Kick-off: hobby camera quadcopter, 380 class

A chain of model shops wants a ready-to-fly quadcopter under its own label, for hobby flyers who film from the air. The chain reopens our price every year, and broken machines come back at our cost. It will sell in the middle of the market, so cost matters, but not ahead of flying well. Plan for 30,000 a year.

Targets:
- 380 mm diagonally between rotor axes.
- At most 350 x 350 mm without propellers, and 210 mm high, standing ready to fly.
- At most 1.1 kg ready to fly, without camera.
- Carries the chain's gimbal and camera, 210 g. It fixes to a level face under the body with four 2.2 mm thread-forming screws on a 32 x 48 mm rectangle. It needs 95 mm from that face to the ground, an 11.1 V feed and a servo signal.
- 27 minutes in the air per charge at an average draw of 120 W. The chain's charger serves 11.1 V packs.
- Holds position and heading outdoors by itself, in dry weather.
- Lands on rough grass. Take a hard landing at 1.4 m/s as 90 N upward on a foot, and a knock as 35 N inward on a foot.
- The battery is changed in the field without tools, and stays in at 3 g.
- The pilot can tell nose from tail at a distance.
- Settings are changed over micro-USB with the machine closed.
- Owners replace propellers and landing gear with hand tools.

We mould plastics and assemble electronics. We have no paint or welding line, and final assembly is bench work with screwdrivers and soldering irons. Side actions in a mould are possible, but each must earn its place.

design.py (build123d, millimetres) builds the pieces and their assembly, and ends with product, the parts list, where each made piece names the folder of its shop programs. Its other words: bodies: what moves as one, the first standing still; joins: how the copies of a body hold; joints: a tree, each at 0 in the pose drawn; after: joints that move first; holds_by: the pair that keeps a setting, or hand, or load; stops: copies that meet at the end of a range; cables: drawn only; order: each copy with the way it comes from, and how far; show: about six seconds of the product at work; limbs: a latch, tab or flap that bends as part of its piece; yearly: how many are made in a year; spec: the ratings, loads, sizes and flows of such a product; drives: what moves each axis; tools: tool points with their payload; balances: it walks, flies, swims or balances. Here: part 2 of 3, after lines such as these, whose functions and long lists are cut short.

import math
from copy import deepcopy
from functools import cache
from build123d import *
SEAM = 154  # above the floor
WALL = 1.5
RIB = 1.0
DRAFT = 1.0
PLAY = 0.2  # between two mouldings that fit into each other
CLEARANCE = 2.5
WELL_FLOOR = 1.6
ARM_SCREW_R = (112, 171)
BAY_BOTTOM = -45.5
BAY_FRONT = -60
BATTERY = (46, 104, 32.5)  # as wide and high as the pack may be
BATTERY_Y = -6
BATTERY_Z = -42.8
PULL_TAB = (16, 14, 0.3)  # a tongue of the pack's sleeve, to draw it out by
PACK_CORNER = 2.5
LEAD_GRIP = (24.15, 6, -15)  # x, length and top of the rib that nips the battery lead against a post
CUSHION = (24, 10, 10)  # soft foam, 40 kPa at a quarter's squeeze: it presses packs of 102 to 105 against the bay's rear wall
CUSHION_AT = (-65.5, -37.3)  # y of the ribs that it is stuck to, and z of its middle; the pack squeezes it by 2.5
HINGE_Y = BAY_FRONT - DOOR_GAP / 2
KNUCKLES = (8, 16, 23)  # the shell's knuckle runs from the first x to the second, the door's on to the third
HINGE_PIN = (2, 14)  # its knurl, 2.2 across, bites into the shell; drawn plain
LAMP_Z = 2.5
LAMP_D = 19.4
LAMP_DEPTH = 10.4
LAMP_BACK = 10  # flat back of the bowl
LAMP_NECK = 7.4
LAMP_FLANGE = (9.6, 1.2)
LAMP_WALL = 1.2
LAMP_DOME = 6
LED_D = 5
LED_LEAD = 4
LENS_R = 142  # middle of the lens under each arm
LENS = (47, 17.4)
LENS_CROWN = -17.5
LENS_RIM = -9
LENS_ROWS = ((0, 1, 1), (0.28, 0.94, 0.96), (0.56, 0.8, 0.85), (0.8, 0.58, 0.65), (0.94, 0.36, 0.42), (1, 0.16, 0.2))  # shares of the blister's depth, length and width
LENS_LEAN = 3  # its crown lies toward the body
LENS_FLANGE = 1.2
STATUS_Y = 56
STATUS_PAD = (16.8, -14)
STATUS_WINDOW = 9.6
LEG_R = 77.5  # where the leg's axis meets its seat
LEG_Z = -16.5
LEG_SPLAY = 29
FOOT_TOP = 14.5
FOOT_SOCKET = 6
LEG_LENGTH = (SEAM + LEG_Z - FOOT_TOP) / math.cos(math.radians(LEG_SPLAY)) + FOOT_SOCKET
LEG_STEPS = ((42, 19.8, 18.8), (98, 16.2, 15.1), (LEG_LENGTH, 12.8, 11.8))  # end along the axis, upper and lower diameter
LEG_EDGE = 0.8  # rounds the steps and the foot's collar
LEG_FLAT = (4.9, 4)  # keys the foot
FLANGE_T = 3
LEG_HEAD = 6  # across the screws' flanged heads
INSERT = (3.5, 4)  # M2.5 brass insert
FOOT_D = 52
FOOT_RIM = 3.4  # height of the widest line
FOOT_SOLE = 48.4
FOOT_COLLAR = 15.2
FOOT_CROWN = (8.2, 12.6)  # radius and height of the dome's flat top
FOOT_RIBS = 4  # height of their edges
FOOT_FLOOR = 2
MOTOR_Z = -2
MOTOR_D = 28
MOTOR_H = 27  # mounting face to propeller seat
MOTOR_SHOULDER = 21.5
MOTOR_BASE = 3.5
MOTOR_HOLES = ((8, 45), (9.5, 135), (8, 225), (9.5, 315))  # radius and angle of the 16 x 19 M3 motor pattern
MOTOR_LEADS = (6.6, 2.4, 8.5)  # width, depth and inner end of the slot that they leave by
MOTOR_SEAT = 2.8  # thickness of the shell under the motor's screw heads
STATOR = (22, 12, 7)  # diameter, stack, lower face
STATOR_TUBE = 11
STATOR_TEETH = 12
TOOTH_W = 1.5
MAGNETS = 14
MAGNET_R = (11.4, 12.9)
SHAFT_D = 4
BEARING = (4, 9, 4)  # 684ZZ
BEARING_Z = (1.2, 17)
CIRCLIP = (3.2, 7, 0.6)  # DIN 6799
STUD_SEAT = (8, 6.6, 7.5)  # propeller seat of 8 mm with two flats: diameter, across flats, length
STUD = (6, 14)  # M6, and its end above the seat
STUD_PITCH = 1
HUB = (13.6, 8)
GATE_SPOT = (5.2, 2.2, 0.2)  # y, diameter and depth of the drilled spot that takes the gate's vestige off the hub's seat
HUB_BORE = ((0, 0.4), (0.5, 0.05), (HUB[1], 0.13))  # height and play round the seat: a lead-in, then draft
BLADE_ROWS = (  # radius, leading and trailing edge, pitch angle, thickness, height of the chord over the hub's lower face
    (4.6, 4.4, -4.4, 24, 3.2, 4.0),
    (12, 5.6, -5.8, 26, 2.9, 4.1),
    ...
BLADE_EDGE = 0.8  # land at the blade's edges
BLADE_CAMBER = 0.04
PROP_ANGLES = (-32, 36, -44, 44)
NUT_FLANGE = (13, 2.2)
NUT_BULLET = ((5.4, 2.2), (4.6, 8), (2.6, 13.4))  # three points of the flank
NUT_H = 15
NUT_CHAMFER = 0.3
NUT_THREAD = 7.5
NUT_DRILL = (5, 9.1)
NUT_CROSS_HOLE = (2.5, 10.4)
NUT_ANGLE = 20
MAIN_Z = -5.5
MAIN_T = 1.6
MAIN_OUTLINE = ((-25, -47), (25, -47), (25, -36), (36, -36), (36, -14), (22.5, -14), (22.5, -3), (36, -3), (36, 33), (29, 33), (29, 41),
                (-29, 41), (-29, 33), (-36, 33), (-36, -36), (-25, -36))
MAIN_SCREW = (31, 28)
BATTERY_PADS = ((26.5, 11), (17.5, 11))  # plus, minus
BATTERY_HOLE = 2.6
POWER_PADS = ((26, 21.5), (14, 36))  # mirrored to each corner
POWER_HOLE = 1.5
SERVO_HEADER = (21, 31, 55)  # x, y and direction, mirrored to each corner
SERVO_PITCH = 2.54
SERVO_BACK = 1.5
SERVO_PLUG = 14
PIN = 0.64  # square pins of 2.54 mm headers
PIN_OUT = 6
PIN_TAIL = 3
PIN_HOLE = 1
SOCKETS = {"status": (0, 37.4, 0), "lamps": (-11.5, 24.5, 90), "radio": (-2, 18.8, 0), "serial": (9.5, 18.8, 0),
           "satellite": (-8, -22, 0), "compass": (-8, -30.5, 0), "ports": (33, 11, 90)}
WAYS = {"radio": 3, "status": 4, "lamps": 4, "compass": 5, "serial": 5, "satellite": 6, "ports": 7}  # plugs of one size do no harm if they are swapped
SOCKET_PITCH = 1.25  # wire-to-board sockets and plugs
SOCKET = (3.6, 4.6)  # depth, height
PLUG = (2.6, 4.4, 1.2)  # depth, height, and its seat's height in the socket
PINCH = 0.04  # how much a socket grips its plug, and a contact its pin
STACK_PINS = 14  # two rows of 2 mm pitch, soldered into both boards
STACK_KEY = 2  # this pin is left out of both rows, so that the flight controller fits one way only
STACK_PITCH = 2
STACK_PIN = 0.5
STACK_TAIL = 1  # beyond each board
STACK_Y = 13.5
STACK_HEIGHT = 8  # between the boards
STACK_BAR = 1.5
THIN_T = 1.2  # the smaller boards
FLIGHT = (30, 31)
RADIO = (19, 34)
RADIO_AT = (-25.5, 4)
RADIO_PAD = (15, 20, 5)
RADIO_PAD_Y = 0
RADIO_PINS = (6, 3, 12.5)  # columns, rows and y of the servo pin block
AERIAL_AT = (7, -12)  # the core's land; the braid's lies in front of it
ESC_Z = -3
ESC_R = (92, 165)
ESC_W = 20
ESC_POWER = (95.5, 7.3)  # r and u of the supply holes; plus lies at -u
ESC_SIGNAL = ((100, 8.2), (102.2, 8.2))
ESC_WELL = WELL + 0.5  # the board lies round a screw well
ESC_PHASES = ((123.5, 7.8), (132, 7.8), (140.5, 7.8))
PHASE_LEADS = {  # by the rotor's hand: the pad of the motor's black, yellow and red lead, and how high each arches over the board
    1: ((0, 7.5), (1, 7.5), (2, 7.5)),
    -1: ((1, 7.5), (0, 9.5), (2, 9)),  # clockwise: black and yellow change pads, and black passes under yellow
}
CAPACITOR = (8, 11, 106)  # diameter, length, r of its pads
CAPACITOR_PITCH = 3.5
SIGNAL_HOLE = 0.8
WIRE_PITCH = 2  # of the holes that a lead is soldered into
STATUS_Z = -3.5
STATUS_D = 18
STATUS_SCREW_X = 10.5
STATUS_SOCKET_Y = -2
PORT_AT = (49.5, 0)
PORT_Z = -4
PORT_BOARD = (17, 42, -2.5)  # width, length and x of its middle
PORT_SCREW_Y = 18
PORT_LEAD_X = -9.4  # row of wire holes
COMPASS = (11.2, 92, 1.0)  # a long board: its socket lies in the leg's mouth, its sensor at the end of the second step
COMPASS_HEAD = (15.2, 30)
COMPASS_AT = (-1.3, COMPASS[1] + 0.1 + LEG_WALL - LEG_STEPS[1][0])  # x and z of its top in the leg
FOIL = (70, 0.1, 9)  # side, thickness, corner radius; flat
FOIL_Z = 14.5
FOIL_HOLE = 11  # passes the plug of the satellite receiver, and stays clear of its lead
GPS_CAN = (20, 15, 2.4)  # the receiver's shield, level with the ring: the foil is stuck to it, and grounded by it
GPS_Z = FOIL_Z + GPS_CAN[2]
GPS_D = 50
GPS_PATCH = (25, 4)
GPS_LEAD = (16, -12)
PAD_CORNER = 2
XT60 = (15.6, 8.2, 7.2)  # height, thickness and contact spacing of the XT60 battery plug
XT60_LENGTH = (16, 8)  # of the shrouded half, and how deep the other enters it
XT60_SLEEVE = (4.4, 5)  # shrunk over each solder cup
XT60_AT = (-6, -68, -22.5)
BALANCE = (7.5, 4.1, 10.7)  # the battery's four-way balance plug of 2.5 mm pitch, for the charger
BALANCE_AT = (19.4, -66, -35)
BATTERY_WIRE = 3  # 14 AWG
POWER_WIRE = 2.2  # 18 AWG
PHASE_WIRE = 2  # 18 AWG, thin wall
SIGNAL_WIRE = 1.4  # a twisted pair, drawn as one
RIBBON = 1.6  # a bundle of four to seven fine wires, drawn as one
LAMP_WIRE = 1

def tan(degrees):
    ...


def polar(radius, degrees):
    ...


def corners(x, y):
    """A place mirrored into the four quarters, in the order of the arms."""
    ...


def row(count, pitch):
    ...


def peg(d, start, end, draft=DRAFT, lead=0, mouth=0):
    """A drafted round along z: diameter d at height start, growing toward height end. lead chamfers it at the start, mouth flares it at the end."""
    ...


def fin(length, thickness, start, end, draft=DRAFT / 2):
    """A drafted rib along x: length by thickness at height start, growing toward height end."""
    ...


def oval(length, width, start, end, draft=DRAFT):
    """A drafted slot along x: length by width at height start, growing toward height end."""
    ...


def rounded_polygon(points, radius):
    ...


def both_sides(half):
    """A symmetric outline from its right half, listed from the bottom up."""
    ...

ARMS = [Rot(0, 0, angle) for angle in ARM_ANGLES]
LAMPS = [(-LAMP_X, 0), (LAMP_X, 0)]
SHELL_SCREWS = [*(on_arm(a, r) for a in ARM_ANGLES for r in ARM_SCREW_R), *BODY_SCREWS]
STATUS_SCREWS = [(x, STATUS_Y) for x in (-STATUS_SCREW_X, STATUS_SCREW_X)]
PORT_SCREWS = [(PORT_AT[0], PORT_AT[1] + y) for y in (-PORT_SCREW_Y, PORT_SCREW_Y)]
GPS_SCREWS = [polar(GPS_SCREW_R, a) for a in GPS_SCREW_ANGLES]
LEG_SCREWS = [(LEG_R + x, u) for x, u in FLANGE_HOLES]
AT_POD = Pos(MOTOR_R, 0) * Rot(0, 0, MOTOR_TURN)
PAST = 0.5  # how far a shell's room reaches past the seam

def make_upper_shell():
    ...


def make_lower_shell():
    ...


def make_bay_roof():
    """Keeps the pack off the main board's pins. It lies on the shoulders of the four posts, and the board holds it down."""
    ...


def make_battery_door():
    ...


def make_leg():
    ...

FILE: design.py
# A foot is drawn in its leg's direction: z = 0 is the floor of its socket, and SOLE is the ground.
SOLE = Plane(Pos(0, 0, FOOT_SOCKET) * Rot(0, LEG_SPLAY, 0) * Pos(0, 0, -FOOT_TOP))


def foot_dome(wall=0):
    rim, (flat, crown) = FOOT_D / 2, FOOT_CROWN
    with BuildPart() as dome:
        with BuildSketch(Plane(SOLE.origin, x_dir=SOLE.x_dir, z_dir=Plane.XZ.z_dir)):
            with BuildLine():
                if wall:
                    edge = (FOOT_SOLE / 2 - wall, FOOT_RIM)
                    Polyline((flat, crown - wall), (0, crown - wall), (0, -PAST), (FOOT_SOLE / 2 - wall, -PAST), edge)
                    Bezier(edge, (edge[0] - 0.2, FOOT_RIM + 2.6), (rim * 0.62, crown - 2.2 - wall), (flat, crown - wall))
                else:
                    Polyline((flat, crown), (0, crown), (0, 0), (FOOT_SOLE / 2, 0))
                    RadiusArc((FOOT_SOLE / 2, 0), (rim, FOOT_RIM), -4.4)
                    Bezier((rim, FOOT_RIM), (rim - 0.6, FOOT_RIM + 2.6), (rim * 0.62, crown - 2), (flat, crown))
            make_face()
        revolve(axis=Axis(SOLE.origin, SOLE.z_dir))
    return dome.part


def foot_skin():
    with BuildPart() as skin:
        add(peg(FOOT_COLLAR, 2 * FOOT_SOCKET, -FOOT_FLOOR / 2))
        split(bisect_by=SOLE.offset(FOOT_TOP), keep=Keep.BOTTOM)
        fillet(skin.faces().sort_by(Axis(SOLE.origin, SOLE.z_dir)).filter_by(GeomType.PLANE)[-1].edges(), LEG_EDGE)
        add(foot_dome())
    return skin.part


def foot_room():
    """The hollow under a foot, open in the leg's direction, less the socket's wall and four ribs."""
    with BuildPart() as ribs:
        with PolarLocations(17, 4, 45):
            add(fin(26, RIB * 0.9, -20, 12))
        split(bisect_by=SOLE.offset(FOOT_RIBS), keep=Keep.TOP)
    with BuildPart() as room:
        for z in (-1, FOOT_TOP):
            with BuildSketch(SOLE.offset(z)):
                with Locations((-z * tan(LEG_SPLAY), 0)):
                    Circle(FOOT_SOLE / 2 - WALL - 0.2 - z * tan(2 * DRAFT))
        loft(ruled=True)
        add(foot_dome(WALL), mode=Mode.INTERSECT)
        add(ribs.part, mode=Mode.SUBTRACT)
        add(peg(FOOT_COLLAR - 0.4, -FOOT_FLOOR, 2 * FOOT_SOCKET), mode=Mode.SUBTRACT)
    return room.part


def foot_socket():
    with BuildPart() as socket:
        add(peg(LEG_STEPS[-1][2] + PLAY, 0, 2 * FOOT_SOCKET, 0.6))
        with Locations((-LEG_FLAT[0] - PLAY - 2, 0, 0)):
            add(fin(4, 10, LEG_FLAT[1] - 0.3, -1), mode=Mode.SUBTRACT)
        add(peg(3.2, -FOOT_FLOOR, 0))
    return socket.part


@cache
def make_foot():
    with BuildPart() as foot:
        add(foot_skin())
        add(foot_room(), mode=Mode.SUBTRACT)
        add(foot_socket(), mode=Mode.SUBTRACT)
    return foot.part


# ================================================================ lamps and lenses
def lamp_bowl(wall=0):
    """The lamp's cup along z, its flat back at z = 0; with a wall, the room for LED and lens."""
    neck_end = -WALL - 0.3
    with BuildPart() as bowl:
        with BuildSketch(Plane.XZ):
            with BuildLine():
                back, mouth = (LAMP_BACK / 2 - wall * 0.5, wall), (LAMP_D / 2 - wall, LAMP_DEPTH)
                Bezier(back, (LAMP_D / 2 - 1.6 - wall * 0.8, 1.8 + wall * 0.6), (LAMP_D / 2 - 0.2 - wall, 6), mouth)
                rear = neck_end - LAMP_FLANGE[1]
                if wall:
                    Polyline(mouth, (0, LAMP_DEPTH), (0, rear), ((LED_D + PLAY) / 2, rear), ((LED_D + PLAY) / 2 + 0.04, wall), back)
                else:
                    Polyline(mouth, (0, LAMP_DEPTH), (0, rear), (LAMP_FLANGE[0] / 2, rear), (LAMP_FLANGE[0] / 2, neck_end), (LAMP_NECK / 2, neck_end), (LAMP_NECK / 2, 0), back)
            make_face()
        revolve(axis=Axis.Z)
    return bowl.part


@cache
def make_lamp_cup():
    with BuildPart() as cup:
        add(lamp_bowl())
        add(lamp_bowl(LAMP_WALL), mode=Mode.SUBTRACT)
    return cup.part


@cache
def make_lamp_lens():
    rim, spigot = LAMP_D / 2, LAMP_D / 2 - LAMP_WALL - 0.2
    with BuildPart() as lens:
        with BuildSketch(Plane.XZ):
            with BuildLine():
                Bezier((rim, 0), (rim - 0.4, LAMP_DOME * 0.6), (rim * 0.5, LAMP_DOME), (0, LAMP_DOME))
                Line((0, LAMP_DOME), (0, LAMP_DOME - WALL))
                Bezier((0, LAMP_DOME - WALL), (rim * 0.4, LAMP_DOME - WALL), (spigot - 1.3, LAMP_DOME * 0.45), (spigot - 1.15, 0))
                Polyline((spigot - 1.15, 0), (spigot - 1.1, -1.4), (spigot - 0.05, -1.4), (spigot, 0), (rim, 0))
            make_face()
        revolve(axis=Axis.Z)
    return lens.part


def lens_tub(wall=0):
    """The blister under an arm along x, its flange's top at z = 0; with a wall, the room in it."""
    rim, crown = LENS_RIM - ESC_Z, LENS_CROWN - ESC_Z + wall
    length, width = (size - 0.2 - 2 * wall for size in LENS)
    with BuildPart() as tub:
        for drop, long, wide in LENS_ROWS:
            with BuildSketch(Plane((-LENS_LEAN * drop * drop, 0, rim + (crown - rim) * drop))):
                SlotOverall(length * long, width * wide)
        loft()
        add(oval(length, width, rim, 0))
    return tub.part


@cache
def make_arm_lens():
    with BuildPart() as lens:
        add(lens_tub())
        add(oval(LENS[0] + 1.8, LENS[1] + 1.8, 0, -LENS_FLANGE))
        add(lens_tub(LAMP_WALL), mode=Mode.SUBTRACT)
    return lens.part


@cache
def make_status_window():
    """A domed cap, its flange's lower face at z = 0; its tube reaches up to the board that holds it in."""
    r, top = STATUS_WINDOW / 2, STATUS_Z - STATUS_PAD[1] - WALL
    with BuildPart() as window:
        with BuildSketch(Plane.XZ):
            with BuildLine():
                Bezier((r - 0.1, -WALL), (r * 0.6, -WALL - 2.4), (0, -WALL - 2.4))
                Line((0, -WALL - 2.4), (0, -WALL - 1.1))
                Bezier((0, -WALL - 1.1), (r * 0.45, -WALL - 1.1), (r - 1.3, -WALL + 0.5))
                Polyline((r - 1.3, -WALL + 0.5), (r - 1.1, top), (r, top), (r + 0.15, 1.2), (r + 1.4, 1.2), (r + 1.45, 0), (r, 0), (r - 0.1, -WALL))
            make_face()
        revolve(axis=Axis.Z)
    return window.part


# ================================================================ propellers and nuts
def blade_line(row, hand, lift):
    """Control points of a curve along the chord, from the trailing to the leading edge: lift is -1 for the lower face, 0 for the mean line, 1 for the upper face."""
    _, lead, trail, angle, thick, height = row
    points = []
    for share, belly in ((0, 0), (0.45, 0.9), (0.85, 1.75), (1, 0)):
        y = trail + (lead - trail) * share
        z = height + y * tan(angle) + belly * BLADE_CAMBER * (lead - trail) + lift * (BLADE_EDGE + belly * (thick - BLADE_EDGE)) / 2
        points.append((hand * y, z))
    return points


@cache
def blade(hand):
    """One blade along +x; hand is 1 for a propeller that turns anticlockwise seen from above."""
    with BuildPart() as wing:
        for row in BLADE_ROWS:
            upper, lower = blade_line(row, hand, 1), blade_line(row, hand, -1)
            with BuildSketch(Plane.YZ.offset(row[0])):
                with BuildLine():
                    Bezier(*upper)
                    Line(upper[-1], lower[-1])
                    Bezier(*reversed(lower))
                    Line(lower[0], upper[0])
                make_face()
        loft()
    return wing.part


def seat_outline(play=0):
    """The motor's propeller seat: round with two flats."""
    with BuildSketch() as seat:
        Circle(STUD_SEAT[0] / 2 + play)
        Rectangle(2 * STUD_SEAT[0], STUD_SEAT[1] + 2 * play, mode=Mode.INTERSECT)
    return seat.sketch


def propeller_body(hand):
    with BuildPart() as body:
        add(peg(HUB[0], HUB[1], HUB[1] / 2))
        add(peg(HUB[0], 0, HUB[1] / 2))
        add([Rot(0, 0, turn) * deepcopy(blade(hand)) for turn in (0, 180)])
    return body.part


def propeller_bore(rows=HUB_BORE):
    with BuildPart() as bore:
        for z, play in rows:
            with BuildSketch(Plane.XY.offset(z)):
                add(seat_outline(play))
        loft(ruled=True)
    return bore.part


def gate_spot():
    y, d, deep = GATE_SPOT
    with BuildPart() as spot:
        with BuildSketch(Plane.YZ):
            Polygon((y, 0), (y + d / 2, 0), (y + d / 2, deep), (y, deep + d / 2 / tan(59)), align=None)
        revolve(axis=Axis((0, y, 0), (0, 0, 1)))
    return spot.part


def propeller(hand):
    with BuildPart() as prop:
        add(propeller_body(hand))
        add([propeller_bore(), gate_spot()], mode=Mode.SUBTRACT)
    return prop.part


@cache
def make_propeller_ccw():
    return propeller(1)


@cache
def make_propeller_cw():
    return propeller(-1)


@cache
def make_cap_nut():
    """Both hands have this shape: M6 x 1, right-hand in silver and left-hand in black."""
    (d, t), (drill, deep) = NUT_FLANGE, NUT_DRILL
    with BuildPart() as nut:
        with BuildSketch(Plane.XZ):
            with BuildLine():
                Polyline((0, NUT_H), (0, deep + drill / 2 / tan(59)), (drill / 2, deep), (drill / 2, NUT_THREAD), (STUD[0] / 2, NUT_THREAD), (STUD[0] / 2, NUT_CHAMFER),
                         (STUD[0] / 2 + NUT_CHAMFER, 0), (d / 2 - NUT_CHAMFER, 0), (d / 2, NUT_CHAMFER), (d / 2, t - 0.5), (d / 2 - 0.5, t), NUT_BULLET[0])
                ThreePointArc(*NUT_BULLET)
                TangentArc((0, NUT_H), NUT_BULLET[-1], tangent=(1, 0))
            make_face()
        revolve(axis=Axis.Z)
        with Locations((0, 0, NUT_CROSS_HOLE[1])):  # for the tightening pin
            Cylinder(NUT_CROSS_HOLE[0] / 2, d, rotation=(90, 0, 0), mode=Mode.SUBTRACT)
    return nut.part


# ================================================================ motor, bought as one unit: the mounting face is z = 0
STANDING = (Align.CENTER, Align.CENTER, Align.MIN)


def ring(inside, outside, bottom, top):
    with BuildPart() as tube:
        with BuildSketch(Plane.XY.offset(bottom)):
            Circle(outside / 2)
            Circle(inside / 2, mode=Mode.SUBTRACT)
        extrude(amount=top - bottom)
    return tube.part


@cache
def make_motor_base():
    with BuildPart() as base:
        Cylinder(MOTOR_D / 2 - 0.2, MOTOR_BASE, align=STANDING)
        chamfer(base.edges().group_by(Axis.Z)[0], 0.5)
        with Locations(*[polar(10.5, a) for a in (0, 90, 270)]):  # cooling air
            Cylinder(2.2, MOTOR_BASE, align=STANDING, mode=Mode.SUBTRACT)
        with Locations((-MOTOR_LEADS[2], 0, MOTOR_BASE)):
            Box(MOTOR_D / 2, *MOTOR_LEADS[:2], align=(Align.MAX, Align.CENTER, Align.MAX), mode=Mode.SUBTRACT)
        Cylinder(STATOR_TUBE / 2, BEARING_Z[1] + BEARING[2], align=STANDING)
        with Locations(*[polar(*hole) for hole in MOTOR_HOLES]):
            Cylinder(1.5, MOTOR_BASE, align=STANDING, mode=Mode.SUBTRACT)
        Cylinder(BEARING[1] / 2 - 0.7, MOTOR_H, align=STANDING, mode=Mode.SUBTRACT)
        Cylinder(BEARING[1] / 2, BEARING_Z[0] + BEARING[2], align=STANDING, mode=Mode.SUBTRACT)
        with Locations((0, 0, BEARING_Z[1])):
            Cylinder(BEARING[1] / 2, BEARING[2], align=STANDING, mode=Mode.SUBTRACT)
    return base.part


@cache
def make_motor_stator():
    """The stack of laminations, with twelve T-shaped teeth."""
    d, stack, bottom = STATOR
    with BuildPart() as stator:
        with BuildSketch(Plane.XY.offset(bottom)):
            Circle(d / 2)
            Circle(d / 2 - 0.8, mode=Mode.SUBTRACT)
            with PolarLocations(d / 2, STATOR_TEETH, 180 / STATOR_TEETH):
                Rectangle(3, 1.4, mode=Mode.SUBTRACT)
            with PolarLocations(d / 2 - 2.8, STATOR_TEETH):
                Rectangle(4.8, TOOTH_W)
            Circle(STATOR_TUBE / 2 + 1)
            Circle(STATOR_TUBE / 2, mode=Mode.SUBTRACT)
        extrude(amount=stack)
    return stator.part


@cache
def make_motor_winding():
    """A coil on each tooth, and the ring of wire below that joins them to the three leads."""
    d, stack, bottom = STATOR
    with BuildPart() as coil:
        with BuildSketch(Plane.YZ.offset(STATOR_TUBE / 2 + 1.1)):
            with Locations((0, bottom + stack / 2)):
                RectangleRounded(3.3, stack + 3.6, 1.4)
                Rectangle(TOOTH_W, stack, mode=Mode.SUBTRACT)
        extrude(amount=(d - STATOR_TUBE) / 2 - 2.1)
    with BuildPart() as winding:
        add(ring(STATOR_TUBE + 3.6, d - 3.6, MOTOR_BASE + 0.8, bottom - 1.2))
        with PolarLocations(0, STATOR_TEETH):
            add(coil.part)
    return winding.part


@cache
def make_motor_bearing_outer():
    return ring(BEARING[0] + 1.8, BEARING[1], 0, BEARING[2])


@cache
def make_motor_bearing_inner():
    return ring(BEARING[0], BEARING[0] + 1.6, 0, BEARING[2])


@cache
def make_motor_shaft():
    with BuildPart() as shaft:
        with Locations((0, 0, 0.1)):
            Cylinder(SHAFT_D / 2, MOTOR_H + 3, align=STANDING)
        add(ring(CIRCLIP[0], SHAFT_D + 1, BEARING_Z[0] - CIRCLIP[2], BEARING_Z[0]), mode=Mode.SUBTRACT)
    return shaft.part


@cache
def make_motor_circlip():
    with BuildPart() as clip:
        with BuildSketch(Plane.XY.offset(BEARING_Z[0] - CIRCLIP[2])):
            Circle(CIRCLIP[1] / 2)
            Circle(CIRCLIP[0] / 2, mode=Mode.SUBTRACT)
            Polygon((0, -1), (4, -2.4), (4, 2.4), (0, 1), align=None, mode=Mode.SUBTRACT)
        extrude(amount=CIRCLIP[2])
    return clip.part


@cache
def make_motor_magnets():
    with BuildPart() as magnets:
        with BuildSketch(Plane.XY.offset(STATOR[2])):
            with PolarLocations(MAGNET_R[0] + 1, MAGNETS):
                Rectangle(2, 4)
            Circle(MAGNET_R[1], mode=Mode.INTERSECT)
        extrude(amount=STATOR[1])
    return magnets.part


@cache
def make_motor_bell():
    """Steel flux ring under a spoked aluminium cone, with the propeller's seat and stud."""
    r, skirt, hub = MOTOR_D / 2, MOTOR_BASE + 0.6, BEARING_Z[1] + BEARING[2]
    with BuildPart() as bell:
        with BuildSketch(Plane.XZ):
            Polygon((MAGNET_R[1], skirt), (r, skirt), (r, MOTOR_SHOULDER), (r - 0.8, MOTOR_SHOULDER + 0.8), (HUB[0] / 2, MOTOR_H - 0.4), (HUB[0] / 2, MOTOR_H), (0, MOTOR_H),
                    (0, hub), (BEARING[0] / 2 + 0.7, hub), (BEARING[0] / 2 + 0.7, hub + 0.6), (5, hub + 3.6), (7, hub + 3.6), (MAGNET_R[1], hub - 0.3), align=None)
        revolve(axis=Axis.Z)
        with BuildSketch(Plane.XY.offset(hub - 1)):
            with PolarLocations(9.9, 6):
                SlotOverall(6.4, 4.4, rotation=90)
        extrude(amount=8, mode=Mode.SUBTRACT)
        with BuildSketch(Plane.XY.offset(MOTOR_H)):
            add(seat_outline())
        extrude(amount=STUD_SEAT[2])
        with Locations((0, 0, MOTOR_H)):
            Cylinder(STUD[0] / 2, STUD[1], align=STANDING)
        chamfer(bell.edges().group_by(Axis.Z)[-1], 0.6)
        Cylinder(SHAFT_D / 2, MOTOR_H + 3.1, align=STANDING, mode=Mode.SUBTRACT)
    return bell.part


# ================================================================ boards, bare
def servo_places():
    x, y, way = SERVO_HEADER
    return [(*at, turn) for at, turn in zip(corners(x, y), (180 + way, -way, way, 180 - way))]


def power_pads():
    """For each arm the places of its plus and its minus wire on the main board."""
    pairs = zip(corners(*POWER_PADS[0]), corners(*POWER_PADS[1]))
    return [(a, b) if k % 2 == 0 else (b, a) for k, (a, b) in enumerate(pairs)]


STACK_ROW = [x for k, x in enumerate(row(STACK_PINS, STACK_PITCH)) if k != STACK_KEY]
STACK_HOLES = [(x, y) for y in (-STACK_Y, STACK_Y) for x in STACK_ROW]
PORT_HOLES = [(PORT_LEAD_X, y) for y in row(WAYS["ports"], WIRE_PITCH)]
SERVO_HOLES = [tuple(Vector(x, y) + polar(v, turn + 90))[:2] for x, y, turn in servo_places() for v in row(3, SERVO_PITCH)]
RADIO_HOLES = [(x, RADIO_PINS[2] + y) for y in row(RADIO_PINS[1], SERVO_PITCH) for x in row(RADIO_PINS[0], SERVO_PITCH)]


def bare_board(outline, thickness, *drillings):
    """A board from its outline; each drilling is a diameter and its places."""
    with BuildPart() as board:
        with BuildSketch():
            add(outline)
            for d, places in drillings:
                with Locations(*places):
                    Circle(d / 2, mode=Mode.SUBTRACT)
        extrude(amount=thickness)
    return board.part


def plain_outline(width, length, x=0):
    with BuildSketch() as outline:
        with Locations((x, 0)):
            RectangleRounded(width, length, 1)
    return outline.sketch


@cache
def make_main_board():
    return bare_board(rounded_polygon(MAIN_OUTLINE, 1), MAIN_T, (CLEARANCE, corners(*MAIN_SCREW)), (BATTERY_HOLE, BATTERY_PADS),
                      (POWER_HOLE, [at for pair in power_pads() for at in pair]), (SIGNAL_HOLE, STACK_HOLES), (PIN_HOLE, SERVO_HOLES))


@cache
def make_flight_controller():
    return bare_board(plain_outline(*FLIGHT), THIN_T, (SIGNAL_HOLE, STACK_HOLES))


@cache
def make_radio_board():
    return bare_board(plain_outline(*RADIO), THIN_T, (PIN_HOLE, RADIO_HOLES))


@cache
def make_speed_controller():
    """Its x is an arm's r, counted from the screw well that it lies round."""
    well = ARM_SCREW_R[0]
    with BuildSketch() as outline:
        with Locations((sum(ESC_R) / 2 - well, 0)):
            RectangleRounded(ESC_R[1] - ESC_R[0], ESC_W, 1.5)
        Circle(ESC_WELL / 2, mode=Mode.SUBTRACT)
    return bare_board(outline.sketch, THIN_T, (POWER_HOLE, [(ESC_POWER[0] - well, side * ESC_POWER[1]) for side in (-1, 1)]), (SIGNAL_HOLE, [(r - well, u) for r, u in ESC_SIGNAL]))


@cache
def make_status_board():
    with BuildSketch() as outline:
        Circle(STATUS_D / 2)
        SlotOverall(2 * STATUS_SCREW_X + 6, 6)
        fillet(outline.vertices().filter_by(lambda v: 1 < abs(v.X) < STATUS_D / 2 and abs(v.Y) > 1), 1)
    return bare_board(outline.sketch, THIN_T, (CLEARANCE, [(x, 0) for x, _ in STATUS_SCREWS]))


@cache
def make_port_board():
    return bare_board(plain_outline(*PORT_BOARD), THIN_T, (CLEARANCE, [(0, -PORT_SCREW_Y), (0, PORT_SCREW_Y)]), (SIGNAL_HOLE, PORT_HOLES))


@cache
def make_compass_board():
    """Its top edge is y = 0."""
    (width, length, t), (head, neck) = COMPASS, COMPASS_HEAD
    return bare_board(rounded_polygon(both_sides([(width / 2, -length), (width / 2, -neck - 4), (head / 2, -neck), (head / 2, 0)]), 1), t)


# ================================================================ foil and foam
@cache
def make_shield_foil():
    with BuildPart() as foil:
        with BuildSketch():
            RectangleRounded(FOIL[0], FOIL[0], FOIL[2])
            with Locations(GPS_LEAD):
                Circle(FOIL_HOLE / 2, mode=Mode.SUBTRACT)
        extrude(amount=FOIL[1])
    return foil.part


def foam_pad(width, length, thickness):
    with BuildPart() as pad:
        with BuildSketch():
            RectangleRounded(width, length, PAD_CORNER)
        extrude(amount=thickness)
    return pad.part


@cache
def make_radio_pad():
    return foam_pad(*RADIO_PAD)


@cache
def make_battery_cushion():
    return foam_pad(*CUSHION)


# ================================================================ bought electrics
# Plugs and wire-to-board sockets are drawn without the contacts in them
def plug_outline(ways, pinch=0):
    with BuildSketch() as outline:
        Rectangle((ways - 1) * SOCKET_PITCH + 2.2 - pinch, PLUG[0] - pinch)
        with Locations((0, PLUG[0] / 2)):  # key
            Rectangle(1.4, 0.5)
    return outline.sketch


def socket(ways):
    with BuildPart() as housing:
        Box((ways - 1) * SOCKET_PITCH + 3.4, *SOCKET, align=STANDING)
        with BuildSketch(Plane.XY.offset(PLUG[2])):
            add(plug_outline(ways, PINCH))
        extrude(amount=SOCKET[1], mode=Mode.SUBTRACT)
    return housing.part


def plug(ways):
    with BuildPart() as housing:
        with BuildSketch(Plane.XY.offset(PLUG[2])):
            add(plug_outline(ways))
        extrude(amount=PLUG[1])
        with Locations((0, 0, PLUG[2] + PLUG[1] - 0.4)):  # grip
            Box((ways - 1) * SOCKET_PITCH + 3.2, PLUG[0], 0.8)
    return housing.part


@cache
def make_three_way_socket():
    return socket(WAYS["radio"])


@cache
def make_three_way_plug():
    return plug(WAYS["radio"])


@cache
def make_socket():
    return socket(WAYS["status"])


@cache
def make_plug():
    return plug(WAYS["status"])


@cache
def make_five_way_socket():
    return socket(WAYS["compass"])


@cache
def make_five_way_plug():
    return plug(WAYS["compass"])


@cache
def make_six_way_socket():
    return socket(WAYS["satellite"])


@cache
def make_six_way_plug():
    return plug(WAYS["satellite"])


@cache
def make_wide_socket():
    return socket(WAYS["ports"])


@cache
def make_wide_plug():
    return plug(WAYS["ports"])


@cache
def make_servo_header_pins():
    """Angled 1 x 3 header of 2.54 mm pitch, pointing to +x."""
    with BuildPart() as pins:
        with Locations(*[(0, y, SERVO_PITCH / 2) for y in row(3, SERVO_PITCH)]):
            with Locations((0, 0, PIN / 2)):
                Box(PIN, PIN, PIN_TAIL + (SERVO_PITCH + PIN) / 2, align=(Align.CENTER, Align.CENTER, Align.MAX))
            Box(SERVO_BACK + SERVO_PITCH + PIN_OUT, PIN, PIN, align=(Align.MIN, Align.CENTER, Align.CENTER))
    return pins.part


@cache
def make_servo_header_bar():
    with BuildPart() as bar:
        with Locations((SERVO_BACK + SERVO_PITCH / 2, 0)):
            Box(SERVO_PITCH, 3 * SERVO_PITCH, SERVO_PITCH, align=STANDING)
        add(make_servo_header_pins(), mode=Mode.SUBTRACT)
    return bar.part


@cache
def make_servo_plug():
    with BuildPart() as housing:
        with Locations((SERVO_BACK + SERVO_PITCH, 0, SERVO_PITCH / 2)):
            Box(SERVO_PLUG, 3 * SERVO_PITCH + 0.2, SERVO_PITCH - 0.1, align=(Align.MIN, Align.CENTER, Align.CENTER))
        chamfer(housing.edges().filter_by(Axis.X).group_by(Axis.Z)[-1], 0.5)
        with Locations(*[(SERVO_BACK + SERVO_PITCH, y, SERVO_PITCH / 2) for y in row(3, SERVO_PITCH)]):  # its contacts pinch the pins
            Box(PIN_OUT + 0.5, PIN - PINCH, PIN - PINCH, align=(Align.MIN, Align.CENTER, Align.CENTER), mode=Mode.SUBTRACT)
    return housing.part


@cache
def make_stack_header_pins():
    """The flight controller's lower face is z = 0."""
    with BuildPart() as pins:
        with Locations(*[(x, 0, THIN_T + STACK_TAIL) for x in STACK_ROW]):
            Box(STACK_PIN, STACK_PIN, THIN_T + STACK_HEIGHT + MAIN_T + 2 * STACK_TAIL, align=(Align.CENTER, Align.CENTER, Align.MAX))
    return pins.part


@cache
def make_stack_header_bar():
    """A strip against each board."""
    with BuildPart() as bar:
        with Locations((0, 0, -STACK_BAR), (0, 0, -STACK_HEIGHT)):
            Box(STACK_PINS * STACK_PITCH, STACK_PITCH, STACK_BAR, align=STANDING)
        add(make_stack_header_pins(), mode=Mode.SUBTRACT)
    return bar.part


@cache
def make_channel_header_pins():
    """The radio's block of servo pins."""
    with BuildPart() as pins:
        with GridLocations(SERVO_PITCH, SERVO_PITCH, *RADIO_PINS[:2]):
            with Locations((0, 0, -PIN_TAIL)):
                Box(PIN, PIN, PIN_TAIL + SERVO_PITCH + PIN_OUT, align=STANDING)
    return pins.part


@cache
def make_channel_header_bar():
    with BuildPart() as bar:
        Box(RADIO_PINS[0] * SERVO_PITCH, RADIO_PINS[1] * SERVO_PITCH, SERVO_PITCH, align=STANDING)
        with GridLocations(SERVO_PITCH, SERVO_PITCH, *RADIO_PINS[:2]):
            Box(PIN - PINCH, PIN - PINCH, SERVO_PITCH, align=STANDING, mode=Mode.SUBTRACT)
    return bar.part


@cache
def make_capacitor():
    """Lying along -x, with its leads bent down to their pads at x = 0."""
    d, length, _ = CAPACITOR
    with BuildPart() as can:
        with Locations((-2 - length / 2, 0, d / 2)):
            Cylinder(d / 2, length, rotation=(0, 90, 0))
        fillet(can.edges().filter_by(GeomType.CIRCLE), 0.6)
        with BuildSketch(*[Plane.XZ.offset(y) for y in row(2, CAPACITOR_PITCH)]):
            Polygon((-2.5, d / 2 - 0.3), (-1.2, d / 2 - 0.3), (-1.2, 0), (0.8, 0), (0.8, 0.6), (-0.6, 0.6), (-0.6, d / 2 + 0.3), (-2.5, d / 2 + 0.3), align=None)
        extrude(amount=0.3, both=True)
    return can.part


@cache
def make_led():
    with BuildPart() as led:
        Cylinder(2.9, 1, align=STANDING)
        Cylinder(LED_D / 2, 8.6, align=STANDING)
        fillet(led.edges().group_by(Axis.Z)[-1], LED_D / 2 - 0.1)
        with Locations((-1.25, 0), (1.25, 0)):
            Box(0.5, 0.5, LED_LEAD, align=(Align.CENTER, Align.CENTER, Align.MAX))
    return led.part


@cache
def make_satellite_receiver():
    with BuildPart() as module:
        Cylinder(GPS_D / 2, THIN_T, align=STANDING)
        with Locations(*GPS_SCREWS):
            Cylinder(CLEARANCE / 2, THIN_T, align=STANDING, mode=Mode.SUBTRACT)
        Box(*GPS_CAN, align=(Align.CENTER, Align.CENTER, Align.MAX))
        with Locations(GPS_LEAD):
            Box(6, 4, 1.5, align=(Align.CENTER, Align.CENTER, Align.MAX))  # the lead's terminal
    return module.part


@cache
def make_satellite_patch():
    with BuildPart() as patch:
        with BuildSketch(Plane.XY.offset(THIN_T)):
            RectangleRounded(GPS_PATCH[0], GPS_PATCH[0], 2)
        extrude(amount=GPS_PATCH[1])
    return patch.part


@cache
def make_battery():
    with BuildPart() as pack:
        Box(*BATTERY, align=STANDING)
        fillet(pack.edges(), PACK_CORNER)
        with Locations((0, PACK_CORNER - BATTERY[1] / 2, BATTERY[2] - 1)):
            Box(*PULL_TAB, align=(Align.CENTER, Align.MAX, Align.MAX))
    return pack.part


def xt60_outline(shrink=0):
    """Across the plug: two corners are cut off, so that it fits one way only."""
    high, thick = XT60[0] / 2 - shrink, XT60[1] / 2 - shrink
    with BuildSketch() as outline:
        Polygon(*both_sides([(thick, -high), (thick, high - 2.4), (thick - 2.4, high)]), align=None)
    return outline.sketch


def xt60_sleeves(heel):
    d, length = XT60_SLEEVE
    with BuildPart() as sleeves:
        with Locations(*[(heel + math.copysign(length / 2, heel), 0, z) for z in row(2, XT60[2])]):
            Cylinder(d / 2, length, rotation=(0, 90, 0))
    return sleeves.part

@cache
def make_power_plug():
    """The aircraft's half, with the shroud; the two halves meet at x = 0."""
    with BuildPart() as half:
        with BuildSketch(Plane.YZ):
            add(xt60_outline())
        extrude(amount=XT60_LENGTH[0])
        with BuildSketch(Plane.YZ):
            add(xt60_outline(0.8 + PINCH / 2))
        extrude(amount=XT60_LENGTH[1], mode=Mode.SUBTRACT)
        add(xt60_sleeves(XT60_LENGTH[0]))
    return half.part


@cache
def make_battery_plug():
    with BuildPart() as half:
        with BuildSketch(Plane.YZ):
            add(xt60_outline())
        extrude(amount=-XT60_LENGTH[1])
        with BuildSketch(Plane.YZ):
            add(xt60_outline(0.8))
        extrude(amount=XT60_LENGTH[1])
        add(xt60_sleeves(-XT60_LENGTH[1]))
    return half.part


@cache
def make_balance_plug():
    """Its lead enters at x = 0."""
    length, thick, high = BALANCE
    with BuildPart() as housing:
        Box(length, thick, high, align=(Align.MAX, Align.CENTER, Align.CENTER))
        Box(0.8, thick, high + 1.6, align=(Align.MAX, Align.CENTER, Align.CENTER))  # grip
        with Locations(*[(-length, 0, z) for z in row(4, 2.5)]):
            Box(length - 2, 1, 1, align=(Align.MIN, Align.CENTER, Align.CENTER), mode=Mode.SUBTRACT)
    return housing.part


# ================================================================ standard parts
def screw(d, length, head, high, point=0.0):
    """A screw with a rounded head, bearing on z = 0; a thread-forming one has a point and a cross recess, the others a socket."""
    tip = (0.1 * d, point) if point else (0.38 * d, 0.12 * d)
    with BuildPart() as part:
        with BuildSketch(Plane.XZ):
            with BuildLine():
                rim, crown = (head / 2, high * (0.5 if point else 0.15)), (head * (0.33 if point else 0.25), high)
                Polyline(crown, (0, high), (0, -length), (tip[0], -length), (d / 2, tip[1] - length), (d / 2, 0), (head / 2, 0), rim)
                RadiusArc(rim, crown, -head * 0.45)
            make_face()
        revolve(axis=Axis.Z)
        with BuildSketch(Plane.XY.offset(high)):
            if point:
                Rectangle(d, d / 4)
                Rectangle(d / 4, d)
            else:
                RegularPolygon(d / 3, 6, major_radius=False)
        extrude(amount=-high * 0.6, mode=Mode.SUBTRACT)
    return part.part


@cache
def make_small_screw():
    return screw(2.2, 6.5, 4.2, 1.83, 1.76)


@cache
def make_foot_screw():
    return screw(2.9, 9.5, 5.5, 2.41, 2.32)


@cache
def make_motor_screw():
    return screw(3, 6, 5.7, 1.65)


@cache
def make_leg_screw():
    with BuildPart() as part:
        add(screw(2.5, 8, 4.7, 1.6))
        Cylinder(LEG_HEAD / 2, 0.5, align=STANDING)
    return part.part


@cache
def make_insert():
    return ring(2.5, INSERT[0], -INSERT[1], 0)


@cache
def make_hinge_pin():
    with BuildPart() as pin:
        Cylinder(HINGE_PIN[0] / 2, HINGE_PIN[1], align=STANDING)
        chamfer(pin.edges().filter_by(GeomType.CIRCLE), 0.2)
    return pin.part


# ================================================================ places
MAIN_TOP = MAIN_Z + MAIN_T
ESC_TOP = ESC_Z + THIN_T
FLIGHT_Z = MAIN_TOP + STACK_HEIGHT
RADIO_Z = MAIN_TOP + RADIO_PAD[2]
PLUG_TOP = PLUG[2] + PLUG[1]
FRAME = Pos(0, 0, SEAM)
FROM_BELOW = Rot(180, 0, 0)
AT_ARMS = [FRAME * arm for arm in ARMS]
AT_LEGS = [arm * Pos(LEG_R, 0, LEG_Z) * Rot(0, -LEG_SPLAY, 0) for arm in AT_ARMS]
AT_FEET = [leg * Pos(0, 0, -LEG_LENGTH) for leg in AT_LEGS]
AT_MOTORS = [arm * AT_POD * Pos(0, 0, MOTOR_Z) for arm in AT_ARMS]
AT_ROTORS = [Pos(motor.position) * Rot(0, 0, turn) for motor, turn in zip(AT_MOTORS, PROP_ANGLES)]
AT_PROPS = [rotor * Pos(0, 0, MOTOR_H) for rotor in AT_ROTORS]
AT_NUTS = [Pos(prop.position) * Pos(0, 0, HUB[1]) * Rot(0, 0, NUT_ANGLE) for prop in AT_PROPS]
AT_LAMPS = [FRAME * Pos(x, BAY_FRONT - 0.15, LAMP_Z) * Rot(90, 0, 0) for x, _ in LAMPS]
AT_LEDS = [lamp * Pos(0, 0, -WALL - 0.3 - LAMP_FLANGE[1] - 1) for lamp in AT_LAMPS]
AT_SERVOS = [FRAME * Pos(x, y, MAIN_TOP) * Rot(0, 0, turn) for x, y, turn in servo_places()]
AT_SOCKETS = {name: FRAME * Pos(x, y, MAIN_TOP) * Rot(0, 0, turn) for name, (x, y, turn) in SOCKETS.items()}
AT_SOCKETS["status board"] = FRAME * Pos(0, STATUS_Y + STATUS_SOCKET_Y, STATUS_Z + THIN_T)
AT_COMPASS = AT_LEGS[0] * Pos(COMPASS_AT[0], 0, COMPASS_AT[1]) * Rot(0, -DRAFT / 2, 0) * Location(Plane.YZ)
AT_SOCKETS["compass board"] = AT_COMPASS * Pos(0, -SOCKET[1], COMPASS[2] + SOCKET[0] / 2) * Rot(-90, 0, 0)
AT_CHANNELS = FRAME * Pos(RADIO_AT[0], RADIO_AT[1] + RADIO_PINS[2], RADIO_Z + THIN_T)
BOARD_SCREWS = [*((*at, MAIN_TOP) for at in corners(*MAIN_SCREW)), *((*at, STATUS_Z + THIN_T) for at in STATUS_SCREWS), *((*at, PORT_Z + THIN_T) for at in PORT_SCREWS)]

if __name__ == "__main__":
    assembly = Compound(children=[
        FRAME * make_lower_shell(),  # Lower shell-1
        FRAME * make_upper_shell(),  # Upper shell-1
        FRAME * make_battery_door(),  # Battery door-1
        FRAME * Pos(0, *CUSHION_AT) * Rot(-90, 0, 0) * make_battery_cushion(),  # Battery cushion-1
        *[FRAME * Pos(side * KNUCKLES[2], HINGE_Y, BAY_BOTTOM) * Rot(0, -side * 90, 0) * make_hinge_pin() for side in (-1, 1)],  # Hinge pin
        *[FRAME * Pos(*at, -WELL_FLOOR) * FROM_BELOW * make_small_screw() for at in SHELL_SCREWS],  # Shell screw
        *[leg * make_leg() for leg in AT_LEGS],  # Leg
        *[foot * make_foot() for foot in AT_FEET],  # Foot
        *[foot * Pos(0, 0, -FOOT_FLOOR) * FROM_BELOW * make_foot_screw() for foot in AT_FEET],  # Foot screw
        *[arm * Pos(*at, LEG_Z + WALL + INSERT[1]) * make_insert() for arm in AT_ARMS for at in LEG_SCREWS],  # Leg insert
        *[arm * Pos(*at, LEG_Z - FLANGE_T) * FROM_BELOW * make_leg_screw() for arm in AT_ARMS for at in LEG_SCREWS],  # Leg screw
        *[arm * Pos(LENS_R, 0, ESC_Z) * make_arm_lens() for arm in AT_ARMS],  # Arm lens
        *[lamp * make_lamp_cup() for lamp in AT_LAMPS],  # Lamp cup
        *[lamp * Pos(0, 0, LAMP_DEPTH) * make_lamp_lens() for lamp in AT_LAMPS],  # Lamp lens
        *[led * make_led() for led in AT_LEDS],  # Lamp LED
        FRAME * Pos(0, STATUS_Y, STATUS_PAD[1] + WALL) * make_status_window(),  # Status window-1
        *[motor * make_motor_base() for motor in AT_MOTORS],  # Motor base
        *[motor * make_motor_stator() for motor in AT_MOTORS],  # Motor stator
        *[motor * make_motor_winding() for motor in AT_MOTORS],  # Motor winding
        *[motor * Pos(0, 0, z) * make_motor_bearing_outer() for motor in AT_MOTORS for z in BEARING_Z],  # Motor bearing outer ring
        *[rotor * Pos(0, 0, z) * make_motor_bearing_inner() for rotor in AT_ROTORS for z in BEARING_Z],  # Motor bearing inner ring
        *[rotor * make_motor_shaft() for rotor in AT_ROTORS],  # Motor shaft
        *[rotor * make_motor_circlip() for rotor in AT_ROTORS],  # Motor circlip
        *[rotor * make_motor_magnets() for rotor in AT_ROTORS],  # Motor magnets
        *[rotor * make_motor_bell() for rotor in AT_ROTORS[0::2]],  # Right-hand motor bell
        *[rotor * make_motor_bell() for rotor in AT_ROTORS[1::2]],  # Left-hand motor bell
        *[motor * Pos(*polar(*hole), -MOTOR_SEAT) * FROM_BELOW * make_motor_screw() for motor in AT_MOTORS for hole in MOTOR_HOLES],  # Motor screw
        AT_PROPS[0] * make_propeller_ccw(),  # White propeller CCW-1
        AT_PROPS[1] * make_propeller_cw(),  # White propeller CW-1
        AT_PROPS[2] * make_propeller_ccw(),  # Red propeller CCW-1
        AT_PROPS[3] * make_propeller_cw(),  # Red propeller CW-1
        *[nut * make_cap_nut() for nut in AT_NUTS[0::2]],  # Silver cap nut
        *[nut * make_cap_nut() for nut in AT_NUTS[1::2]],  # Black cap nut
        *[arm * Pos(ARM_SCREW_R[0], 0, ESC_Z) * make_speed_controller() for arm in AT_ARMS],  # Speed controller
        *[arm * Pos(CAPACITOR[2], 0, ESC_TOP) * make_capacitor() for arm in AT_ARMS],  # Capacitor
        FRAME * Pos(0, 0, MAIN_Z) * make_main_board(),  # Main board-1
        FRAME * make_bay_roof(),  # Bay roof-1
        *[place * make_servo_header_bar() for place in AT_SERVOS],  # Servo header bar
        *[place * make_servo_header_pins() for place in AT_SERVOS],  # Servo header pins
        *[place * make_servo_plug() for place in AT_SERVOS],  # Servo plug
        AT_SOCKETS["radio"] * make_three_way_socket(),  # Three-way socket-1
        AT_SOCKETS["radio"] * make_three_way_plug(),  # Three-way plug-1
        *[AT_SOCKETS[lead] * make_socket() for lead in ("status", "lamps", "status board")],  # Socket
        *[AT_SOCKETS[lead] * make_plug() for lead in ("status", "lamps", "status board")],  # Plug
        *[AT_SOCKETS[lead] * make_five_way_socket() for lead in ("compass", "serial")],  # Five-way socket
        AT_SOCKETS["compass board"] * make_five_way_socket(),  # Side-entry socket-1
        *[AT_SOCKETS[lead] * make_five_way_plug() for lead in ("compass", "compass board")],  # Five-way plug
        AT_SOCKETS["satellite"] * make_six_way_socket(),  # Six-way socket-1
        AT_SOCKETS["satellite"] * make_six_way_plug(),  # Six-way plug-1
        AT_SOCKETS["ports"] * make_wide_socket(),  # Wide socket-1
        AT_SOCKETS["ports"] * make_wide_plug(),  # Wide plug-1
        *[FRAME * Pos(0, y, FLIGHT_Z) * make_stack_header_bar() for y in (-STACK_Y, STACK_Y)],  # Stack header bar
        *[FRAME * Pos(0, y, FLIGHT_Z) * make_stack_header_pins() for y in (-STACK_Y, STACK_Y)],  # Stack header pins
        FRAME * Pos(0, 0, FLIGHT_Z) * make_flight_controller(),  # Flight controller-1
        FRAME * Pos(RADIO_AT[0], RADIO_PAD_Y, MAIN_TOP) * make_radio_pad(),  # Radio pad-1
        FRAME * Pos(*RADIO_AT, RADIO_Z) * make_radio_board(),  # Radio board-1
        AT_CHANNELS * make_channel_header_bar(),  # Channel header bar-1
        AT_CHANNELS * make_channel_header_pins(),  # Channel header pins-1
        FRAME * Pos(0, STATUS_Y, STATUS_Z) * make_status_board(),  # Status board-1
        FRAME * Pos(*PORT_AT, PORT_Z) * make_port_board(),  # Port board-1
        *[FRAME * Pos(*at) * make_small_screw() for at in BOARD_SCREWS],  # Board screw
        AT_COMPASS * make_compass_board(),  # Compass board-1
        FRAME * Pos(0, 0, GPS_Z) * make_satellite_receiver(),  # Satellite receiver-1
        FRAME * Pos(0, 0, GPS_Z) * make_satellite_patch(),  # Satellite patch-1
        *[FRAME * Pos(*at, GPS_Z) * FROM_BELOW * make_small_screw() for at in GPS_SCREWS],  # Dome screw
        FRAME * Pos(0, 0, FOIL_Z - FOIL[1]) * make_shield_foil(),  # Shield foil-1
        FRAME * Pos(0, BATTERY_Y, BATTERY_Z) * make_battery(),  # Battery-1
        FRAME * Pos(*XT60_AT) * make_battery_plug(),  # Battery plug-1
        FRAME * Pos(*BALANCE_AT) * Rot(0, -90, 0) * make_balance_plug(),  # Balance plug-1
        FRAME * Pos(*XT60_AT) * make_power_plug(),  # Power plug-1
    ])


# ================================================================ wiring
def cable(d, colour, *points, start=None, end=None):
    """A lead through points of the product; it leaves along start, arrives along end, and between them keeps to the way of its neighbours."""
    points = [Vector(p) for p in points]
    legs = [(b - a).normalized() for a, b in zip(points, points[1:])]
    ways = [Vector(start or legs[0]), *(a + b for a, b in zip(legs, legs[1:])), Vector(end or legs[-1])]
    return {"d": d, "finish": f"{colour} rubber", "through": [["frame", [round(v, 2) for v in p], [round(v, 3) for v in way.normalized()]] for p, way in zip(points, ways)]}


def at(place, x=0, y=0, z=0):
    return (place * Pos(x, y, z)).position


def inside(*points):
    return [at(FRAME, *p) for p in points]


UP, DOWN = (0, 0, 1), (0, 0, -1)


def arm_cables(k):
    """Supply pair, signal pair and the three phases of one arm."""
    arm, (plus, minus), hand = AT_ARMS[k], power_pads()[k], 1 if k % 2 == 0 else -1
    leads = []
    for pad, side, colour in ((plus, -1, "red"), (minus, 1, "black")):
        _, u, _ = at(ARMS[k].inverse(), *pad)
        wide = abs(u) > 8
        leads.append(cable(POWER_WIRE, colour, at(FRAME, *pad, MAIN_TOP), at(arm, 44, u * 0.95, 3.5), at(arm, 60, side * (11 if wide else 2.5), 4.5), at(arm, 74, side * (9 if wide else 4.5), 5.5),
                           at(arm, ESC_POWER[0] - 7.5, side * ESC_POWER[1], ESC_TOP + 7.5), at(arm, ESC_POWER[0], side * ESC_POWER[1], ESC_TOP), start=UP, end=DOWN))
    heel = at(AT_SERVOS[k], SERVO_BACK + SERVO_PITCH + SERVO_PLUG, 0, SERVO_PITCH / 2)
    r, u = (ESC_SIGNAL[0][0] + ESC_SIGNAL[1][0]) / 2, ESC_SIGNAL[0][1]
    leads.append(cable(SIGNAL_WIRE, "teal" if k < 2 else "red", heel, at(arm, 64, hand * 9, -3), at(arm, 80, 11.5 if hand > 0 else 4, -1), at(arm, 91, 11.2, 1), at(arm, r - 4.5, 10.4, ESC_TOP + 4.5), at(arm, r, u, ESC_TOP),
                       start=heel - at(AT_SERVOS[k], 0, 0, SERVO_PITCH / 2), end=DOWN))
    motor = AT_MOTORS[k]
    for (phase, crest), side, colour in zip(PHASE_LEADS[hand], row(3, PHASE_WIRE + 0.2), ("black", "yellow", "red")):
        r, u = ESC_PHASES[phase]
        high = MOTOR_BASE - MOTOR_LEADS[1] / 2
        leads.append(cable(PHASE_WIRE, colour, at(arm, r, u, ESC_TOP), at(arm, r + 6.5, 3.4 + side, ESC_TOP + crest), at(arm, 156, 2.6 + side, 3.6), at(arm, 170, 8.6 + side, 0.5),
                           at(motor, -MOTOR_D / 2, side, high), at(motor, -MOTOR_LEADS[2], side, high), start=UP, end=at(motor, 1) - at(motor)))
    return leads


def battery_cables():
    """Both halves of the XT60 have slack, which is tucked in beside the pack: the pair is drawn out of the bay, and plugged with two hands."""
    x, y, z = XT60_AT
    right, left = x + XT60_LENGTH[0] + XT60_SLEEVE[1], x - XT60_LENGTH[1] - XT60_SLEEVE[1]
    lane, front, flank = LEAD_GRIP[0] + (RIB + BATTERY_WIRE) / 2 + 0.1, BATTERY_Y - BATTERY[1] / 2, -BATTERY[0] / 2
    leads = []
    for k, (pad, dive, level, colour) in enumerate(zip(BATTERY_PADS, (30.5, 25.6), row(2, XT60[2]), ("red", "black"))):
        level, grip, crest = z + level, -33 + 3.6 * k, -17.6 + 3.6 * k
        leads.append(cable(BATTERY_WIRE, colour, *inside((*pad, MAIN_TOP), ((pad[0] + dive) / 2, 1.2, 6), (dive, -8.5, MAIN_TOP - 0.5), ((dive + lane) / 2 + k, -12 - 2 * k, grip + 10), (lane, -MAIN_SCREW[1], grip),
                                                        (29, -39 + k, (grip + crest) / 2), (31.5, -50 + k, crest), (27.5, -61.5, (crest + 2 * level) / 3), (right, y, level)), start=UP, end=(-1, 0, 0)))
        loop = flank - 2.6 - 3.6 * k
        leads.append(cable(BATTERY_WIRE, colour, *inside((flank, front + 7.5 - 5 * k, -33.5), (loop, -43.5, -33.5), (loop, -34.5, -24.5), (loop, -43.5, -15.5), (-28.5, -60, level + 1.2), (left, y, level)),
                           start=(-0.7, 0.7, 0), end=(1, 0, 0)))
    leads.append(cable(RIBBON, "red", *inside((-19, front, -31), (-12, -62, -31), (0, -62, -31), (14, -62.5, -30), BALANCE_AT), start=(0.6, -0.8, 0), end=DOWN))
    return leads


def body_cables():
    top = {name: at(place, 0, 0, PLUG_TOP) for name, place in AT_SOCKETS.items()}
    leads = []
    for k, (led, side) in enumerate(zip(AT_LEDS, (-1, 1))):
        for pole, colour in ((-1, "black"), (1, "red")):
            pin = at(AT_SOCKETS["lamps"], row(4, SOCKET_PITCH)[2 * k + (pole > 0)], 0, PLUG_TOP)
            high = 8 + 1.3 * k
            leads.append(cable(LAMP_WIRE, colour, pin, *inside((-9 + 6 * k + pole, 16, high), (side * 7 + pole, -12, high + 0.5), (side * 19 + pole * 1.25, -40, 6.8)), at(led, pole * 1.25, 0, -LED_LEAD), start=UP, end=(0, -1, 0)))
    leads.append(cable(RIBBON, "black", top["status"], *inside((0, 45, 9)), top["status board"], start=UP, end=DOWN))
    leads.append(cable(RIBBON, "black", top["ports"], *inside((36.5, 5.5, 7.5), (PORT_AT[0] + PORT_LEAD_X, PORT_AT[1], PORT_Z + THIN_T)), start=UP, end=DOWN))
    # The next two lie in loops, so that the upper shell and the compass's leg come off far enough to unplug them.
    leads.append(cable(RIBBON, "black", top["satellite"], *inside((-4, -25, 9), (8, -32, 12), (26, -29, 12), (33, -15, 12), (32, 0, 12), (23, 8, 12), (13.5, 4, 11), (14, -6.5, 8.5), (*GPS_LEAD, GPS_Z - 1.5)), start=UP, end=UP))
    leads.append(cable(RIBBON, "orange", top["compass"], *inside((-3, -32, 8), (7, -41, 7), (2, -51, 6), (-12, -49, 8.5), (-24, -42, 9)), at(AT_ARMS[0], 60, 0, 1), at(AT_ARMS[0], 72, 0, -5), top["compass board"],
                       start=UP, end=down_leg(0)))
    # The radio's lead is soldered to the first column of its pins, under shrink sleeves.
    column = RADIO_AT[0] + row(RADIO_PINS[0], SERVO_PITCH)[0]
    for way, dy, colour in zip(row(WAYS["radio"], SOCKET_PITCH), row(3, SERVO_PITCH), ("yellow", "red", "brown")):
        pin = (column - PIN / 2, RADIO_AT[1] + RADIO_PINS[2] + dy, RADIO_Z + THIN_T + SERVO_PITCH + 3)
        leads.append(cable(LAMP_WIRE, colour, at(AT_SOCKETS["radio"], -way, 0, PLUG_TOP), *inside((-6 - dy / 4, 27 - dy / 2, 7), (-24, 30 - dy / 2, 6), (-41 + dy / 2, 25 - dy / 2, 7), pin), start=UP, end=(1, 0, 0)))
    # The aerial is a coaxial lead, soldered by core and braid; its straight free end is stripped for a quarter wave, 31 mm.
    x, y = RADIO_AT[0] + AERIAL_AT[0], RADIO_AT[1] + AERIAL_AT[1]
    leads.append(cable(LAMP_WIRE, "grey", *inside((x, y, RADIO_Z + THIN_T + LAMP_WIRE / 2), (x, y - 5, RADIO_Z + THIN_T + LAMP_WIRE), (-25, -18.5, 6), (-44, -20, 5), (-52, -12, 3), (-52, -4, 3), (-52, 19, 3))))
    return leads


def copies(name, first, last=None):
    """Names of the copies first to last of a piece; with one number, of its first so many."""
    return [f"{name}-{n}" for n in (range(first, last + 1) if last else range(1, first + 1))]


def put(names, way=UP, travel=40):
    return {"put": [names] if isinstance(names, str) else names, "from": list(way), "travel": travel}


def down_leg(k):
    return tuple(at(AT_LEGS[k], 0, 0, -1) - at(AT_LEGS[k]))


def compass_steps():
    """The compass goes into its leg, and the lead that hangs out of the shell is plugged to it in the leg's mouth."""
    up, off = -Vector(down_leg(0)), at(AT_COMPASS, 0, 0, 1) - at(AT_COMPASS)
    return [{"group": "compass", "steps": [{"put": ["Compass board-1"]}, put(SOCKET_OF["compass board"], off, 10)]}, put("@compass", up, 110), put(PLUG_OF["compass board"], up, 20)]


# Left and right are as seen from the front. A nut's thread is of the hand that its rotor's drive tightens.
ROTORS = ("front left rotor", "front right rotor", "rear right rotor", "rear left rotor")
PROPELLERS = ("White propeller CCW-1", "White propeller CW-1", "Red propeller CCW-1", "Red propeller CW-1")
NUTS = ("Silver cap nut-1", "Black cap nut-1", "Silver cap nut-2", "Black cap nut-2")
BELLS = ("Right-hand motor bell-1", "Left-hand motor bell-1", "Right-hand motor bell-2", "Left-hand motor bell-2")
MOTOR_FIXED = [[f"Motor base-{n}", f"Motor stator-{n}", f"Motor winding-{n}", *copies("Motor bearing outer ring", 2 * n - 1, 2 * n)] for n in range(1, 5)]
MOTOR_TURNING = [[BELLS[n - 1], f"Motor magnets-{n}", f"Motor shaft-{n}", f"Motor circlip-{n}", *copies("Motor bearing inner ring", 2 * n - 1, 2 * n)] for n in range(1, 5)]
MOTOR = "brushless outrunner motor 2212, 950 KV, 11.1 V 15 A, M6 stud"
SOCKET_OF = {"status": "Socket-1", "lamps": "Socket-2", "status board": "Socket-3", "radio": "Three-way socket-1", "compass": "Five-way socket-1", "serial": "Five-way socket-2",
             "compass board": "Side-entry socket-1", "satellite": "Six-way socket-1", "ports": "Wide socket-1"}
PLUG_OF = {"status": "Plug-1", "lamps": "Plug-2", "status board": "Plug-3", "radio": "Three-way plug-1", "compass": "Five-way plug-1",
           "compass board": "Five-way plug-2", "satellite": "Six-way plug-1", "ports": "Wide plug-1"}
MAIN_SOCKETS = [SOCKET_OF[lead] for lead in SOCKETS]
LEG_FIXINGS = len(ARMS) * len(LEG_SCREWS)
BLACK = "#1b1b1b plastic"
STUD_THREAD = {"male": True, "d": STUD[0], "pitch": STUD_PITCH, "from": [0, 0, MOTOR_H + STUD_SEAT[2]], "to": [0, 0, MOTOR_H + STUD[1]]}
CAP_THREAD = {"male": False, "d": STUD[0], "pitch": STUD_PITCH, "from": [0, 0, 0], "to": [0, 0, NUT_THREAD]}
SPIN = {name: (1 if k % 2 == 0 else -1) for k, name in enumerate(ROTORS)}


def board(folder):
    return {"folder": folder, "material": "FR4", "finish": "green plastic"}


def bought(name, material, finish, grams, **more):
    return {"bought": name, "material": material, "finish": finish, "grams": grams, **more}


def connector(half, lead, grams_a_way):
    return bought(f"wire-to-board {half}, {WAYS[lead]} ways, 1.25 mm pitch, 1 A", "nylon", "white plastic", round(WAYS[lead] * grams_a_way, 2))


product = {
    "name": "Hobby camera quadcopter, 380 class",
    "yearly": 30000,
    "pieces": {
        "Lower shell": {"folder": "lower_shell", "material": "ABS", "finish": BLACK},
        "Upper shell": {"folder": "upper_shell", "material": "ABS", "finish": BLACK},
        "Battery door": {"folder": "battery_door", "material": "ABS", "finish": BLACK},
        "Bay roof": {"folder": "bay_roof", "material": "ABS", "finish": BLACK},
        "Leg": {"folder": "leg", "material": "ABS", "finish": BLACK},
        "Foot": {"folder": "foot", "material": "ABS", "finish": BLACK},
        "Lamp cup": {"folder": "lamp_cup", "material": "ABS", "finish": BLACK},
        "Lamp lens": {"folder": "lamp_lens", "material": "PC", "finish": "#2a2a2c plastic"},  # smoked, and lets the light through
        "Arm lens": {"folder": "arm_lens", "material": "PC", "finish": "#262626 plastic"},  # smoked, and lets the light through
        "Status window": {"folder": "status_window", "material": "PC", "finish": "clear"},
        "White propeller CCW": {"folder": "propeller_ccw", "material": "PA6-GF30", "finish": "white plastic"},
        "Red propeller CCW": {"folder": "propeller_ccw", "material": "PA6-GF30", "finish": "#e0382c plastic"},
        "White propeller CW": {"folder": "propeller_cw", "material": "PA6-GF30", "finish": "white plastic"},
        "Red propeller CW": {"folder": "propeller_cw", "material": "PA6-GF30", "finish": "#e0382c plastic"},
        "Silver cap nut": {"folder": "cap_nut_right", "material": "aluminium 6061-T6", "finish": "aluminium", "threads": [CAP_THREAD]},
